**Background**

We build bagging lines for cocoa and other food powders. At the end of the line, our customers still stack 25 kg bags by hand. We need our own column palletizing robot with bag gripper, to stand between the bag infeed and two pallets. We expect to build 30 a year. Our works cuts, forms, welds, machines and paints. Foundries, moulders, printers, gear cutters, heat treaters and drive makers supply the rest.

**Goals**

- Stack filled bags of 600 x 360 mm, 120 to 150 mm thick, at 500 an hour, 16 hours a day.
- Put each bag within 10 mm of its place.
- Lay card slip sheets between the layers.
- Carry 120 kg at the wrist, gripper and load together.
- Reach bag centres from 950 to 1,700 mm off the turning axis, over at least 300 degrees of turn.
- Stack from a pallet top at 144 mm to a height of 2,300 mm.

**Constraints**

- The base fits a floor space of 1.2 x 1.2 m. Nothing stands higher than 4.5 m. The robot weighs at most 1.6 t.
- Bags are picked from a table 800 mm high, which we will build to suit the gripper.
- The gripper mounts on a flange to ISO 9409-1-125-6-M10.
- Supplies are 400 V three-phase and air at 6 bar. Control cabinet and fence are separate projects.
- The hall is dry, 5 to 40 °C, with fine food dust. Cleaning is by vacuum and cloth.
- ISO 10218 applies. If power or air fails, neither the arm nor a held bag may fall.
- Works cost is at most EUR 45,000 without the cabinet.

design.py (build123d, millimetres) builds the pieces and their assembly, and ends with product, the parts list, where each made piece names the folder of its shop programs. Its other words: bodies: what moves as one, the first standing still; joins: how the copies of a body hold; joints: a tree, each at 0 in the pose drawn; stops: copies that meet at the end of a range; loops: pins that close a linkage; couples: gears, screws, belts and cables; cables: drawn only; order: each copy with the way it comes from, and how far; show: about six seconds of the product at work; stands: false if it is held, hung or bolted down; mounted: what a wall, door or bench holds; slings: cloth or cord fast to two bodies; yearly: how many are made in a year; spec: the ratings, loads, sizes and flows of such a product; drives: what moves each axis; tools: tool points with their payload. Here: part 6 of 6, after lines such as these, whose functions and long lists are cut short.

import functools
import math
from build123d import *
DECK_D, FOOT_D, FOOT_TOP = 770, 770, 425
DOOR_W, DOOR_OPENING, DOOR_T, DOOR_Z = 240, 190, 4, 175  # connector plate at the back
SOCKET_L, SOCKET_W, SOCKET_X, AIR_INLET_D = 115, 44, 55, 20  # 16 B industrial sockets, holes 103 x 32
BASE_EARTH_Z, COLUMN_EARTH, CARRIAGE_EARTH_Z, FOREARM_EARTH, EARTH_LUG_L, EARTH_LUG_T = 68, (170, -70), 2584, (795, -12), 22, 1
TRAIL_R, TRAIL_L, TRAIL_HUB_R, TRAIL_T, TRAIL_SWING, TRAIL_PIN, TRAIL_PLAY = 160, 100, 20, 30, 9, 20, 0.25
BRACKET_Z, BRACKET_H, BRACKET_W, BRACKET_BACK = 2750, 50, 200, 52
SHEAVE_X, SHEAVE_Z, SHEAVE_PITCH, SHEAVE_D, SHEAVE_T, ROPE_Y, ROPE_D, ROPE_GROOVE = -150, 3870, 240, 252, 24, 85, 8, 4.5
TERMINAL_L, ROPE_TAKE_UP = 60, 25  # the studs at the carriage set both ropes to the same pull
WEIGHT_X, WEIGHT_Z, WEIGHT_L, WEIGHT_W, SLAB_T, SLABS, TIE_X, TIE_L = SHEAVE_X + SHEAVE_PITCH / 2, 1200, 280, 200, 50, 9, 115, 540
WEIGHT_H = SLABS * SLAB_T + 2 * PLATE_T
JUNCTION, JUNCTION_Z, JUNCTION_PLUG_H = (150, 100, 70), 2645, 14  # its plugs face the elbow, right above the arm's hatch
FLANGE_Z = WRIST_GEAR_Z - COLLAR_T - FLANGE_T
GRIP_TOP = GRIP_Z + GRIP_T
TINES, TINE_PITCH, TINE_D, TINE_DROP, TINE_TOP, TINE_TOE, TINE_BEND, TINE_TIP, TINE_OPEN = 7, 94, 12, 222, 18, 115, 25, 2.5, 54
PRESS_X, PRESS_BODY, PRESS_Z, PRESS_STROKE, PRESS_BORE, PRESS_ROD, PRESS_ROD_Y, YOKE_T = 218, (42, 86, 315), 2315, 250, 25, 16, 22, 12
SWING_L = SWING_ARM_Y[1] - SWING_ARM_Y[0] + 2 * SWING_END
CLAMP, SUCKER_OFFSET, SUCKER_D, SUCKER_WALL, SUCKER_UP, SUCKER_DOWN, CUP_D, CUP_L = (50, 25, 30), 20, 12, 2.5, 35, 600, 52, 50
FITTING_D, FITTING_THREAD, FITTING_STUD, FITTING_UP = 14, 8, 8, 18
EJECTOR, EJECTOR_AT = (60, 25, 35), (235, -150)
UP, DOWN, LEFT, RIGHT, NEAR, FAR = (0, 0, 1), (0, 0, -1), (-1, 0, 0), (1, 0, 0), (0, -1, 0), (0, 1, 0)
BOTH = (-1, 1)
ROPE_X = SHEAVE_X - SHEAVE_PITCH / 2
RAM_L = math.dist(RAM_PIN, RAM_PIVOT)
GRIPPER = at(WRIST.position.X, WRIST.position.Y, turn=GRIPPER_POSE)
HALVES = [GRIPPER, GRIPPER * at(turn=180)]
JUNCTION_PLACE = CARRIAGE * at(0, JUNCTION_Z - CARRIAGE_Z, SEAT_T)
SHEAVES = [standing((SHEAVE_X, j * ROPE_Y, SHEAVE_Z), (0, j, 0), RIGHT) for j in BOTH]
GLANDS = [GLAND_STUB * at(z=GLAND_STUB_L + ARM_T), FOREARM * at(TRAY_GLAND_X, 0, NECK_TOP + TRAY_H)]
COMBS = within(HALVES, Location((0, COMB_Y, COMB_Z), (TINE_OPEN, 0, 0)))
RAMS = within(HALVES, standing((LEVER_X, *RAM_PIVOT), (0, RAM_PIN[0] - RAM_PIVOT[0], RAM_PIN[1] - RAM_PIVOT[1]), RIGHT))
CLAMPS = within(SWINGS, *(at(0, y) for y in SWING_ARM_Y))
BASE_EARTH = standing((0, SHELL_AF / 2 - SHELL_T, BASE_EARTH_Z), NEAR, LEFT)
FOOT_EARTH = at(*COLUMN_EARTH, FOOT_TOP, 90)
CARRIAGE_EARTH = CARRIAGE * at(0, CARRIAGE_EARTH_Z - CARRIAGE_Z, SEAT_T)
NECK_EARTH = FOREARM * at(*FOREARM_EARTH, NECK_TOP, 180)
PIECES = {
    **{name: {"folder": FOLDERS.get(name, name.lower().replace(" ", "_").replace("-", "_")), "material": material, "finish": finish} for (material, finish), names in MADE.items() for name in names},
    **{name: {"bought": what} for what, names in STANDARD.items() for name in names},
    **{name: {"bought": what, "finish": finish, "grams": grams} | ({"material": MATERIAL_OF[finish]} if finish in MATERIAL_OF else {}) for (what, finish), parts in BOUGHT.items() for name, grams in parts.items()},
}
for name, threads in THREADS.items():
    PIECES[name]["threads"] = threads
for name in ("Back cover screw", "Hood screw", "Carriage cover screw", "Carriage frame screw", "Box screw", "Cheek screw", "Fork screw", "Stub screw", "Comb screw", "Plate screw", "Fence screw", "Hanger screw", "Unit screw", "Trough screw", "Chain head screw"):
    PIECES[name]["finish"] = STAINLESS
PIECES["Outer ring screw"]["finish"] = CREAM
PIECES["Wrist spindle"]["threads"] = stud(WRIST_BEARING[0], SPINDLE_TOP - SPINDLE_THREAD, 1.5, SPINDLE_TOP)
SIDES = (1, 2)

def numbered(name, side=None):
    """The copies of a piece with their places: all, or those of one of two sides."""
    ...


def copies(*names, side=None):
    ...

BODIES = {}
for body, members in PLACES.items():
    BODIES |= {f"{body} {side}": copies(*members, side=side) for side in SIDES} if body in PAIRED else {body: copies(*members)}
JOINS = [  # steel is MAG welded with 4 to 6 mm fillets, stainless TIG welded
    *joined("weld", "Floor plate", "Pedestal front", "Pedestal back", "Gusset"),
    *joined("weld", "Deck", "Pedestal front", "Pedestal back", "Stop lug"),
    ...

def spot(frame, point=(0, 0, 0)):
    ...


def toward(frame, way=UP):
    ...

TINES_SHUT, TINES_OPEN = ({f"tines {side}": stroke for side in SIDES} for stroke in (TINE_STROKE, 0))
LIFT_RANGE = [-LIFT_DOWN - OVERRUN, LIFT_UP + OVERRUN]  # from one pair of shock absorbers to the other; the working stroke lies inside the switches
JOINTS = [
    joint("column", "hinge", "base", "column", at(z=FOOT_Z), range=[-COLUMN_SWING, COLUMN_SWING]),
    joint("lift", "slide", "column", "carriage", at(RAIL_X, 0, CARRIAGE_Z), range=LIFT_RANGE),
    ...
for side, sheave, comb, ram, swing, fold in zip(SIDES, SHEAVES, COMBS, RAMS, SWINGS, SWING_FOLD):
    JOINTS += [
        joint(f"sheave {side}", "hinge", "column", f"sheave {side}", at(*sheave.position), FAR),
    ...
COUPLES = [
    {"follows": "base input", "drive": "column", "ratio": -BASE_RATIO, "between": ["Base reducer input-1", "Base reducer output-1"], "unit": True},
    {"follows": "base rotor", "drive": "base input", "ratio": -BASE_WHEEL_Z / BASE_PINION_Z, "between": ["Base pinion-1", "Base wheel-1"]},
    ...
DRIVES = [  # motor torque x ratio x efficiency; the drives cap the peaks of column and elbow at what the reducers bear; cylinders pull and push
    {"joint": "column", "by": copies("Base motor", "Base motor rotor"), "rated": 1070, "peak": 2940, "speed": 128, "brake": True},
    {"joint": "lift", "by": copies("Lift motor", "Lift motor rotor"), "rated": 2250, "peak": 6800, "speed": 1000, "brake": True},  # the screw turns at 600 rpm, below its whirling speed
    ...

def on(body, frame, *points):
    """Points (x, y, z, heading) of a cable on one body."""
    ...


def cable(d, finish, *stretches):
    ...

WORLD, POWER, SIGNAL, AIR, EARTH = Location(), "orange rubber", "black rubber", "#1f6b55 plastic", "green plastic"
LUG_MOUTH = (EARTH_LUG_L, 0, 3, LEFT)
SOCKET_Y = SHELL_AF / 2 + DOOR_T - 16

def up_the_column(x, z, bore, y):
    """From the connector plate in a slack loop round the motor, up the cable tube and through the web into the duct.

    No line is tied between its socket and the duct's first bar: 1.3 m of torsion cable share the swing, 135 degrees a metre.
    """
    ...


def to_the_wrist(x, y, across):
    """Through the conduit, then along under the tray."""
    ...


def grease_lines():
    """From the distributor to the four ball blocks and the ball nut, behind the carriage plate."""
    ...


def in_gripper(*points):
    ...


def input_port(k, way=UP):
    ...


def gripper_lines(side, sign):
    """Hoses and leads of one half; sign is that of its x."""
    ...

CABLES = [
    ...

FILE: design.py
    cable(4, SIGNAL, input_port(1), in_gripper((-150, 200, GRIP_TOP + 80, (-1, -1, 0)), (17 - EJECTOR_AT[0], -EJECTOR_AT[1], GRIP_TOP + EJECTOR[2], DOWN))),
    cable(5, EARTH, on("base", WORLD, (-SOCKET_X, SOCKET_Y, DOOR_Z - 36, NEAR), (-SOCKET_X - 15, SOCKET_Y - 25, DOOR_Z - 75, DOWN)), on("base", BASE_EARTH, LUG_MOUTH)),
    cable(5, EARTH, up_the_column(-SOCKET_X, DOOR_Z - 34, (1, 0), -60)[:-1], on("column", WORLD, (COLUMN_EARTH[0], -12, FOOT_TOP + 50, DOWN)), on("column", FOOT_EARTH, LUG_MOUTH)),
    cable(5, EARTH, on("carriage", JUNCTION_PLACE, (55, -JUNCTION[1] / 2, 25, NEAR)), on("carriage", CARRIAGE_EARTH, LUG_MOUTH)),
    cable(5, EARTH, on("carriage", JUNCTION_PLACE, (-40, JUNCTION[1] / 2, 20, FAR)), to_the_wrist(0, 0, 0)[:-1], on("forearm", NECK_EARTH, (EARTH_LUG_L + 70, *LUG_MOUTH[1:]), LUG_MOUTH)),
    *gripper_lines(1, 1),
    *gripper_lines(2, -1),
    *grease_lines(),
    *(  # wire ropes from the carriage over the sheaves to the counterweight
        cable(ROPE_D, "steel", on("carriage", WORLD, (ROPE_X, y, BRACKET_Z + BRACKET_H + ROPE_TAKE_UP + TERMINAL_L, UP)), on("column", WORLD, (ROPE_X, y, SHEAVE_Z, UP), (SHEAVE_X, y, SHEAVE_Z + r, RIGHT), (WEIGHT_X, y, SHEAVE_Z, DOWN)),
              on("counterweight", WORLD, (WEIGHT_X, y, WEIGHT_Z + WEIGHT_H + TERMINAL_L, DOWN)))
        for r, y in ((SHEAVE_PITCH / 2, j * ROPE_Y) for j in BOTH)
    ),
]


# ======================================================================== order of assembly


def put(*names, way=UP, travel=150, frame=Location(), side=None):
    """The copies of these pieces (or a group, with @) come together from one direction."""
    return [{"put": [copy for name in names for copy in ([name] if name[0] == "@" or name[-1].isdigit() else copies(name, side=side))], "from": toward(frame, way), "travel": travel}]


def fit(*names, way=UP, travel=100, side=None):
    """One piece after the other; each copy comes along its own axis."""
    steps = {}
    for name in names:
        for copy, place in numbered(name, side):
            steps.setdefault((name, *toward(place, way)), []).append(copy)
    return [{"put": some, "from": list(step[1:]), "travel": travel} for step, some in steps.items()]


def one_by_one(name, **how):
    return [step for copy in copies(name) for step in put(copy, **how)]


def group(name, *steps):
    return [{"group": name, "steps": [step for some in steps for step in some]}]


def gripper_side(side, half):
    return [
        *group(f"comb {side}", put("Comb shaft", side=side), put("Comb lever", way=RIGHT, travel=250, frame=half, side=side), fit("Tine", way=DOWN, travel=45, side=side), fit("Lever bush", side=side)),
        *group(f"fence {side}", put("Fence tie", side=side), put("Fence rod", way=NEAR, frame=half, side=side)),
        *group(f"hung comb {side}", put(f"@comb {side}"), fit("Comb hanger", "Comb bush", "Comb washer", "Comb screw", side=side)),
        *group(
            f"side {side}", put("Side plate", side=side), put(f"@fence {side}", way=DOWN), fit("Fence screw", side=side),
            put(f"@hung comb {side}", way=DOWN, travel=400), fit("Hanger screw", "Side spacer", side=side),
        ),
    ]


ORDER = [
    *group("pedestal", put("Floor plate"), put("Pedestal front"), put("Pedestal back", way=FAR), fit("Gusset", way=RIGHT), put("Deck"), put("Stop lug")),
    *group(
        "column", put("Column side"), put("Column front", way=FAR), one_by_one("Column web", way=FAR), put("Guide spacer", way=FAR, travel=250, side=1), put("Weight guide-1", "Weight rest-1", way=FAR, travel=250),
        put("Guide spacer", way=FAR, side=2), put("Weight guide-2", way=FAR), put("Tie bar", way=FAR), put("Back bar-1", way=FAR),
        put("Column chain side", way=FAR), put("Weight rest-2", way=DOWN), put("Back bar-2", way=RIGHT), put("Buffer lug", way=LEFT), one_by_one("Rail bar", way=LEFT),
        put("Trough stay", way=FAR), put("Top frame"), put("Foot", way=DOWN), put("Foot stop", way=DOWN), put("Bellows sill", way=LEFT),
    ),
    *group("head", put("Head plate"), put("Head cheek")),
    *group(
        "inner arm", put("Arm prow"), put("Arm floor", way=DOWN), put("Arm deck"), put("Arm wall"), put("Arm rib", travel=200), put("Arm roof"), put("Arm root", way=RIGHT),
        put("Gland stub"), fit("Gland plate"), put("Arm stop", way=DOWN),
    ),
    *group("forearm", put("Forearm wall"), put("Forearm hub", way=DOWN), put("Forearm belly", way=DOWN, travel=350), put("Forearm end", travel=200), put("Forearm back", travel=350), put("Forearm stop")),
    *group("hood", put("Hood half-1"), put("Hood half-2", way=NEAR)),
    *group("wrist box", put("Wrist box"), put("Wrist box side")),
    *(step for side, half in zip(SIDES, HALVES) for step in gripper_side(side, half)),
    *group("base motor", put("Base motor", "Base motor rotor"), fit("Base pinion", "Base pinion screw")),
    *group("cable tube", put("Cable tube"), [{"put": copies("Tube O-ring"), "in_place": "opened"}]),  # stretched over the tube
    *group("connectors", put("Connector plate"), fit("Socket", "Socket screw", "Air inlet"), fit("Air inlet nut", way=DOWN), fit("Dump valve", "Dump valve screw")),
    *group(
        "base", put("@pedestal"), fit("Base earth lug", "Base earth screw"), put("Gear case dowel", "Ring dowel"), put("Base reducer case", "Base reducer output", "Base reducer input"), fit("Base reducer screw"),
        put("Base wheel", way=DOWN, travel=400), fit("Base wheel screw"), put("Gear case", way=DOWN, travel=400), fit("Gear case screw", "Grease plug", travel=40),
        put("Motor O-ring", way=DOWN, travel=400), put("@base motor", way=DOWN, travel=400), fit("Base motor screw"), put("@cable tube", way=DOWN, travel=450), fit("Tube screw", "Tube seal", "Output shim"),
        [{"put": [copy], "path": [toward(place, (0, 0, 20)), [0, 0, 80]]} for copy, place in numbered("Stop buffer")], fit("Deck stop", "Stop pin"),
        put("Slewing ring inner", "Slewing ring outer"), fit("Inner ring screw", "Ring nipple"), put("@connectors", way=FAR), fit("Connector plate screw"),
    ),
    *(step for side in SIDES for step in group(f"rope end {side}", put("Carriage rope end", side=side), put("Rope locknut", way=DOWN, side=side))),
    *group(
        "lift screw", put("Ball screw", "Ball nut"), put("Nut bracket", travel=1100), fit("Ball nut screw"), put("@rope end 1"), put("@rope end 2"), fit("Rope nut"),
        put("Floating bearing outer-2", "Floating bearing inner-2", way=DOWN, travel=250), put("Screw spacer", way=DOWN, travel=250), put("Floating bearing outer-1", "Floating bearing inner-1", way=DOWN),
        put("Screw locknut-1", way=DOWN), put("Bearing stool", way=DOWN, travel=250), put("Screw brake", "Screw brake hub", way=DOWN),
    ),
    *group("weight", put("Weight end-1"), one_by_one("Weight slab"), put("Weight end-2"), fit("Tie rod", travel=600), fit("Tie nut", "Weight shoe", "Shoe sleeve", "Shoe washer", "Shoe screw", "Weight rope end")),
    *(step for side, sheave in zip(SIDES, SHEAVES) for step in group(f"sheave {side}", put("Sheave", side=side), put("Sheave bearing inner", "Sheave bearing outer", frame=sheave, side=side), fit("Sheave circlip", side=side))),
    *group("sheaves", put("Sheave axle"), *(put(f"@sheave {side}", frame=sheave) for side, sheave in zip(SIDES, SHEAVES)), fit("Sheave spacer")),
    *group("lift motor", put("Lift motor", "Lift motor rotor"), put("Motor pulley", way=DOWN), fit("Motor pulley screw")),
    *group(
        "mast", put("@column"), [{"put": [copy], "path": [[0, 0, 30], [150, 0, 0]]} for copy in copies("Column earth lug", "Column earth screw")],
        put("Rail", way=LEFT), fit("Rail screw"), put("Ball block-1", "Ball block-3", travel=1200), put("Ball block-2", "Ball block-4", travel=900),
        fit("Buffer", "Brake grommet"), [{"put": [copy], "path": [toward(place, (0, 0, 55 if k % 2 else 125)), [-100, 0, 0]]} for k, (copy, place) in enumerate(numbered("Buffer ring"))],
    ),
    *group("carriage plate", put("Carriage plate"), fit("Grease distributor", "Distributor screw")),
    *group("elbow motor", put("Elbow motor", "Elbow motor rotor"), put("Elbow reducer input", way=DOWN), fit("Input gear screw")),
    *group("fork", put("Fork plate"), fit("Fork shim", "Fork stub", "Stub screw"), put("Fork bearing inner", "Fork bearing outer")),
    *group("gearbox", put("Wrist gearbox", "Wrist gearbox output", "Wrist gearbox input"), put("Wrist pinion", way=DOWN), fit("Wrist pinion screw")),
    *group("spindle", put("Wrist spindle"), put("Wrist wheel")),
    *group("pan", put("Wrist pan"), put("Wrist seal", way=DOWN)),
    *group(
        "wrist", put("Wrist housing"), put("@gearbox"), fit("Gearbox screw"), put("Wrist bearing outer-1", "Wrist bearing inner-1"), put("Bearing sleeve"),
        put("Wrist bearing outer-2", "Wrist bearing inner-2"), fit("Bearing retainer", "Retainer screw"), put("@spindle", way=DOWN), put("Spindle nut"),
        put("@pan", way=DOWN), fit("Pan screw"), put("Tool flange", way=DOWN), fit("Spindle screw", "Wrist plug", "Union spacer"), put("Rotary union", "Rotary union rotor"), fit("Union screw"),
        put("Wrist motor", "Wrist motor rotor"), fit("Wrist motor screw"),
    ),
    *group("tray", put("Cable tray"), fit("Tray gland"), put("Tray gland nut", way=DOWN)),
    *(
        step for side, half in zip(SIDES, HALVES)
        for step in group(f"press {side}", put("Press cylinder", "Press cylinder rods", side=side), put("Press angle", way=LEFT, frame=half, side=side), fit("Press cylinder screw", side=side))
    ),
    *group(
        "gripper", put("Gripper frame"), fit("Neck post", "Post foot screw", "Neck plate", "Post top screw", "Centring ring", "Flange dowel"), put("Ram stay", way=DOWN), fit("Ram stay screw"), fit("Stay bush", travel=30),
        *(put("Swing unit", "Swing unit pinion", side=side) for side in SIDES), fit("Pillow block", "Valve island", "Input block", "Ejector", "Regulator", "Unit screw", "Photocell"),
        *(put(f"@press {side}", way=RIGHT, travel=200, frame=half) for side, half in zip(SIDES, HALVES)), fit("Angle screw"),
        *(put(f"@side {side}", way=DOWN) for side in SIDES), fit("Spacer screw"),
        *(put("Tine cylinder", "Tine cylinder rod", way=FAR, frame=ram, side=side) for side, ram in zip(SIDES, RAMS)), fit("Barrel pin", "Barrel pin nut", "Rod pin", "Rod pin nut", travel=45),
        fit("Swing shaft", way=FAR, travel=SWING_L), fit("Pinion pin", travel=30),
        *(put(clamp, way=way, frame=place) for (clamp, place), way in zip(numbered("Swing clamp"), (NEAR, FAR, NEAR, FAR))), fit("Clamp pin", travel=30),
        fit("Suction arm", travel=650), fit("Clamp screw", travel=20), fit("Suction cup", way=DOWN, travel=30), fit("Hose fitting", travel=30),
    ),
    *put("@base"), *fit("Anchor"), *put("@mast"),
    *({"put": [copy], "path": [[0, 0, 120], [0, -place.position.Y, 0], [400, 0, 0]]} for copy, place in numbered("Base output screw") + numbered("Outlet plug")),  # through the web's window
    *({"put": [copy], "path": [[0, 0, 60], [place.position.X, place.position.Y, 0]]} for copy, place in numbered("Outer ring screw")),
    *fit("Foot hatch", "Foot hatch screw"), {"put": ["@lift screw"], "path": [[0, 0, 30], [-300, 0, 0]]},
    *({"put": [copy], "path": [[0, 0, 260], [-300, 0, 0]]} for copy in copies("Stool screw")),
    *put("@weight", travel=2500),
    *put("@head"), *fit("Head screw"), *put("Thrust bearing outer", "Thrust bearing inner"), *fit("Thrust bearing screw"), *put("Screw locknut-2"),
    *fit("Screw pulley", "Pulley washer", "Pulley screw", "Lift motor plate", "Motor plate screw"), *put("@lift motor"), *fit("Lift motor screw"),
    {"put": copies("Belt"), "in_place": "threaded"},  # the endless belt is slipped over both pulleys with the motor slid forward
    *put("@sheaves", travel=300), *fit("Axle screw", "Bellows cap", "Cap screw"), *put("@hood", travel=400), *fit("Hood screw"),
    *fit("Limit switch", "Switch nut", "Grommet", "Side plug", "Lower back cover", "Upper back cover", "Back cover screw"),
    *put("@carriage plate", way=LEFT), *fit("Block screw", "Bracket screw", "Arm dowel", "Junction box", "Junction box screw", "Carriage earth lug", "Carriage earth screw"), *put("@inner arm", way=LEFT), *fit("Arm screw", travel=40),
    *fit("Carriage cover", way=FAR, travel=15), *fit("Carriage cover screw", travel=12), *fit("Carriage frame", "Carriage frame screw"),
    *put("Bellows lower", "Bellows upper", way=LEFT, travel=120),
    *put("Elbow reducer case", "Elbow reducer output", travel=200), *fit("Motor adapter", "Elbow reducer screw", "Vent plug", "Nose lid", "Lid screw", "Lid grommet"), *put("@elbow motor", travel=200), *fit("Elbow motor screw"),
    *put("Stop pad", way=DOWN), *put("@forearm", way=DOWN), *fit("Hub screw", "Hub nipple"), *put("@fork", way=DOWN), *fit("Fork screw"), *put("Fork dowel", way=DOWN),
    *put("@wrist", travel=200), *fit("Cheek dowel", "Cheek screw"), *put("@wrist box", travel=250), *fit("Box screw", "Tray spacer", "Forearm earth lug", "Forearm earth screw"), *put("@tray"), *fit("Tray screw"),
    *put("Chain trough", way=LEFT), *fit("Trough screw", travel=20), *fit("Chain post", "Chain post screw"),
    {"put": copies("Energy chain"), "in_place": "threaded"},  # laid into its trough with the cables in it
    *put("Chain foot", way=DOWN), {"put": copies("Chain head"), "path": [[0, 0, -50], [0, 60, 0], [-150, 0, 0]]}, *fit("Chain foot screw", "Chain head screw", "Arm gland"),
    {"put": copies("Arm gland nut"), "path": [toward(GLANDS[0], (0, 0, -55)), [0, 0, -550]]},  # through the arm's hatch
    *put("@gripper", way=DOWN), *fit("Flange screw", travel=40), *put("Hold-down plate", way=DOWN), *fit("Plate screw"),
]


def lift(height):
    """The ropes turn the sheaves as the carriage moves."""
    return {"lift": height} | {f"sheave {side}": round(math.degrees(2 * height / SHEAVE_PITCH)) for side in SIDES}


product = {
    "name": "Column palletizing robot with bag gripper",
    "yearly": 30,
    "pieces": PIECES,
    "bodies": BODIES,
    "joins": JOINS,
    "joints": JOINTS,
    "stops": [
        *({"joint": "lift", "at": end, "between": ["Nut bracket-1", buffer]} for end, buffer in zip(LIFT_RANGE, copies("Buffer")[::2])),
        *({"joint": "stop lever", "at": -j * TRAIL_SWING, "between": ["Deck stop-1", buffer]} for j, buffer in zip(BOTH, copies("Stop buffer"))),
    ],
    "loops": [{"between": [f"ram {side}", f"comb {side}"], "at": spot(ram, (0, 0, RAM_L)), "axis": toward(ram, RIGHT)} for side, ram in zip(SIDES, RAMS)],
    "couples": COUPLES,
    "drives": DRIVES,
    "slings": [[copy, "column", "carriage"] for copy in copies("Bellows lower", "Bellows upper", "Energy chain")],
    "tools": [{"on": "Tool flange-1", "at": spot(GRIPPER, (0, 0, FLANGE_Z)), "payload_kg": 120}],  # with the gripper's own 75 kg
    "cables": CABLES,
    "order": ORDER,
    "show": [
        {"move": lift(-1300) | {"elbow": 35, "wrist": -35, "hold-down": PRESS_STROKE}, "seconds": 1.5},
        {"move": TINES_SHUT | {"hold-down": 200}, "seconds": 0.5},
        {"move": lift(-300) | {"column": 70, "elbow": -60, "wrist": 90}, "seconds": 1.6},
        {"move": lift(-700), "seconds": 0.6},
        {"move": TINES_OPEN, "seconds": 0.4},
        {"move": lift(0) | {"column": 0, "elbow": 0, "wrist": 0, "hold-down": 0}, "seconds": 1.4},
    ],
    "stands": False,
    "mounted": copies("Floor plate", "Anchor"),
    "spec": {
        "grams": 1400000,
        "volts": 400,
        "flows": [
            {"of": "air", "bar": 0.8, "in": spot(clamp, (-SUCKER_OFFSET, 0, -SUCKER_DOWN - 3)), "out": spot(clamp, (-SUCKER_OFFSET, 0, SUCKER_UP + FITTING_UP - 2)), "bore": 4} for clamp in CLAMPS
        ],
        "loads": [{"on": copy, "newtons": 75, "way": toward(COMBS[0], DOWN), "at": spot(COMBS[0], (0, -0.7 * TINE_TOE, -TINE_DROP))} for copy in copies("Tine", side=1)[TINES // 2 :][:1]],
    },
}
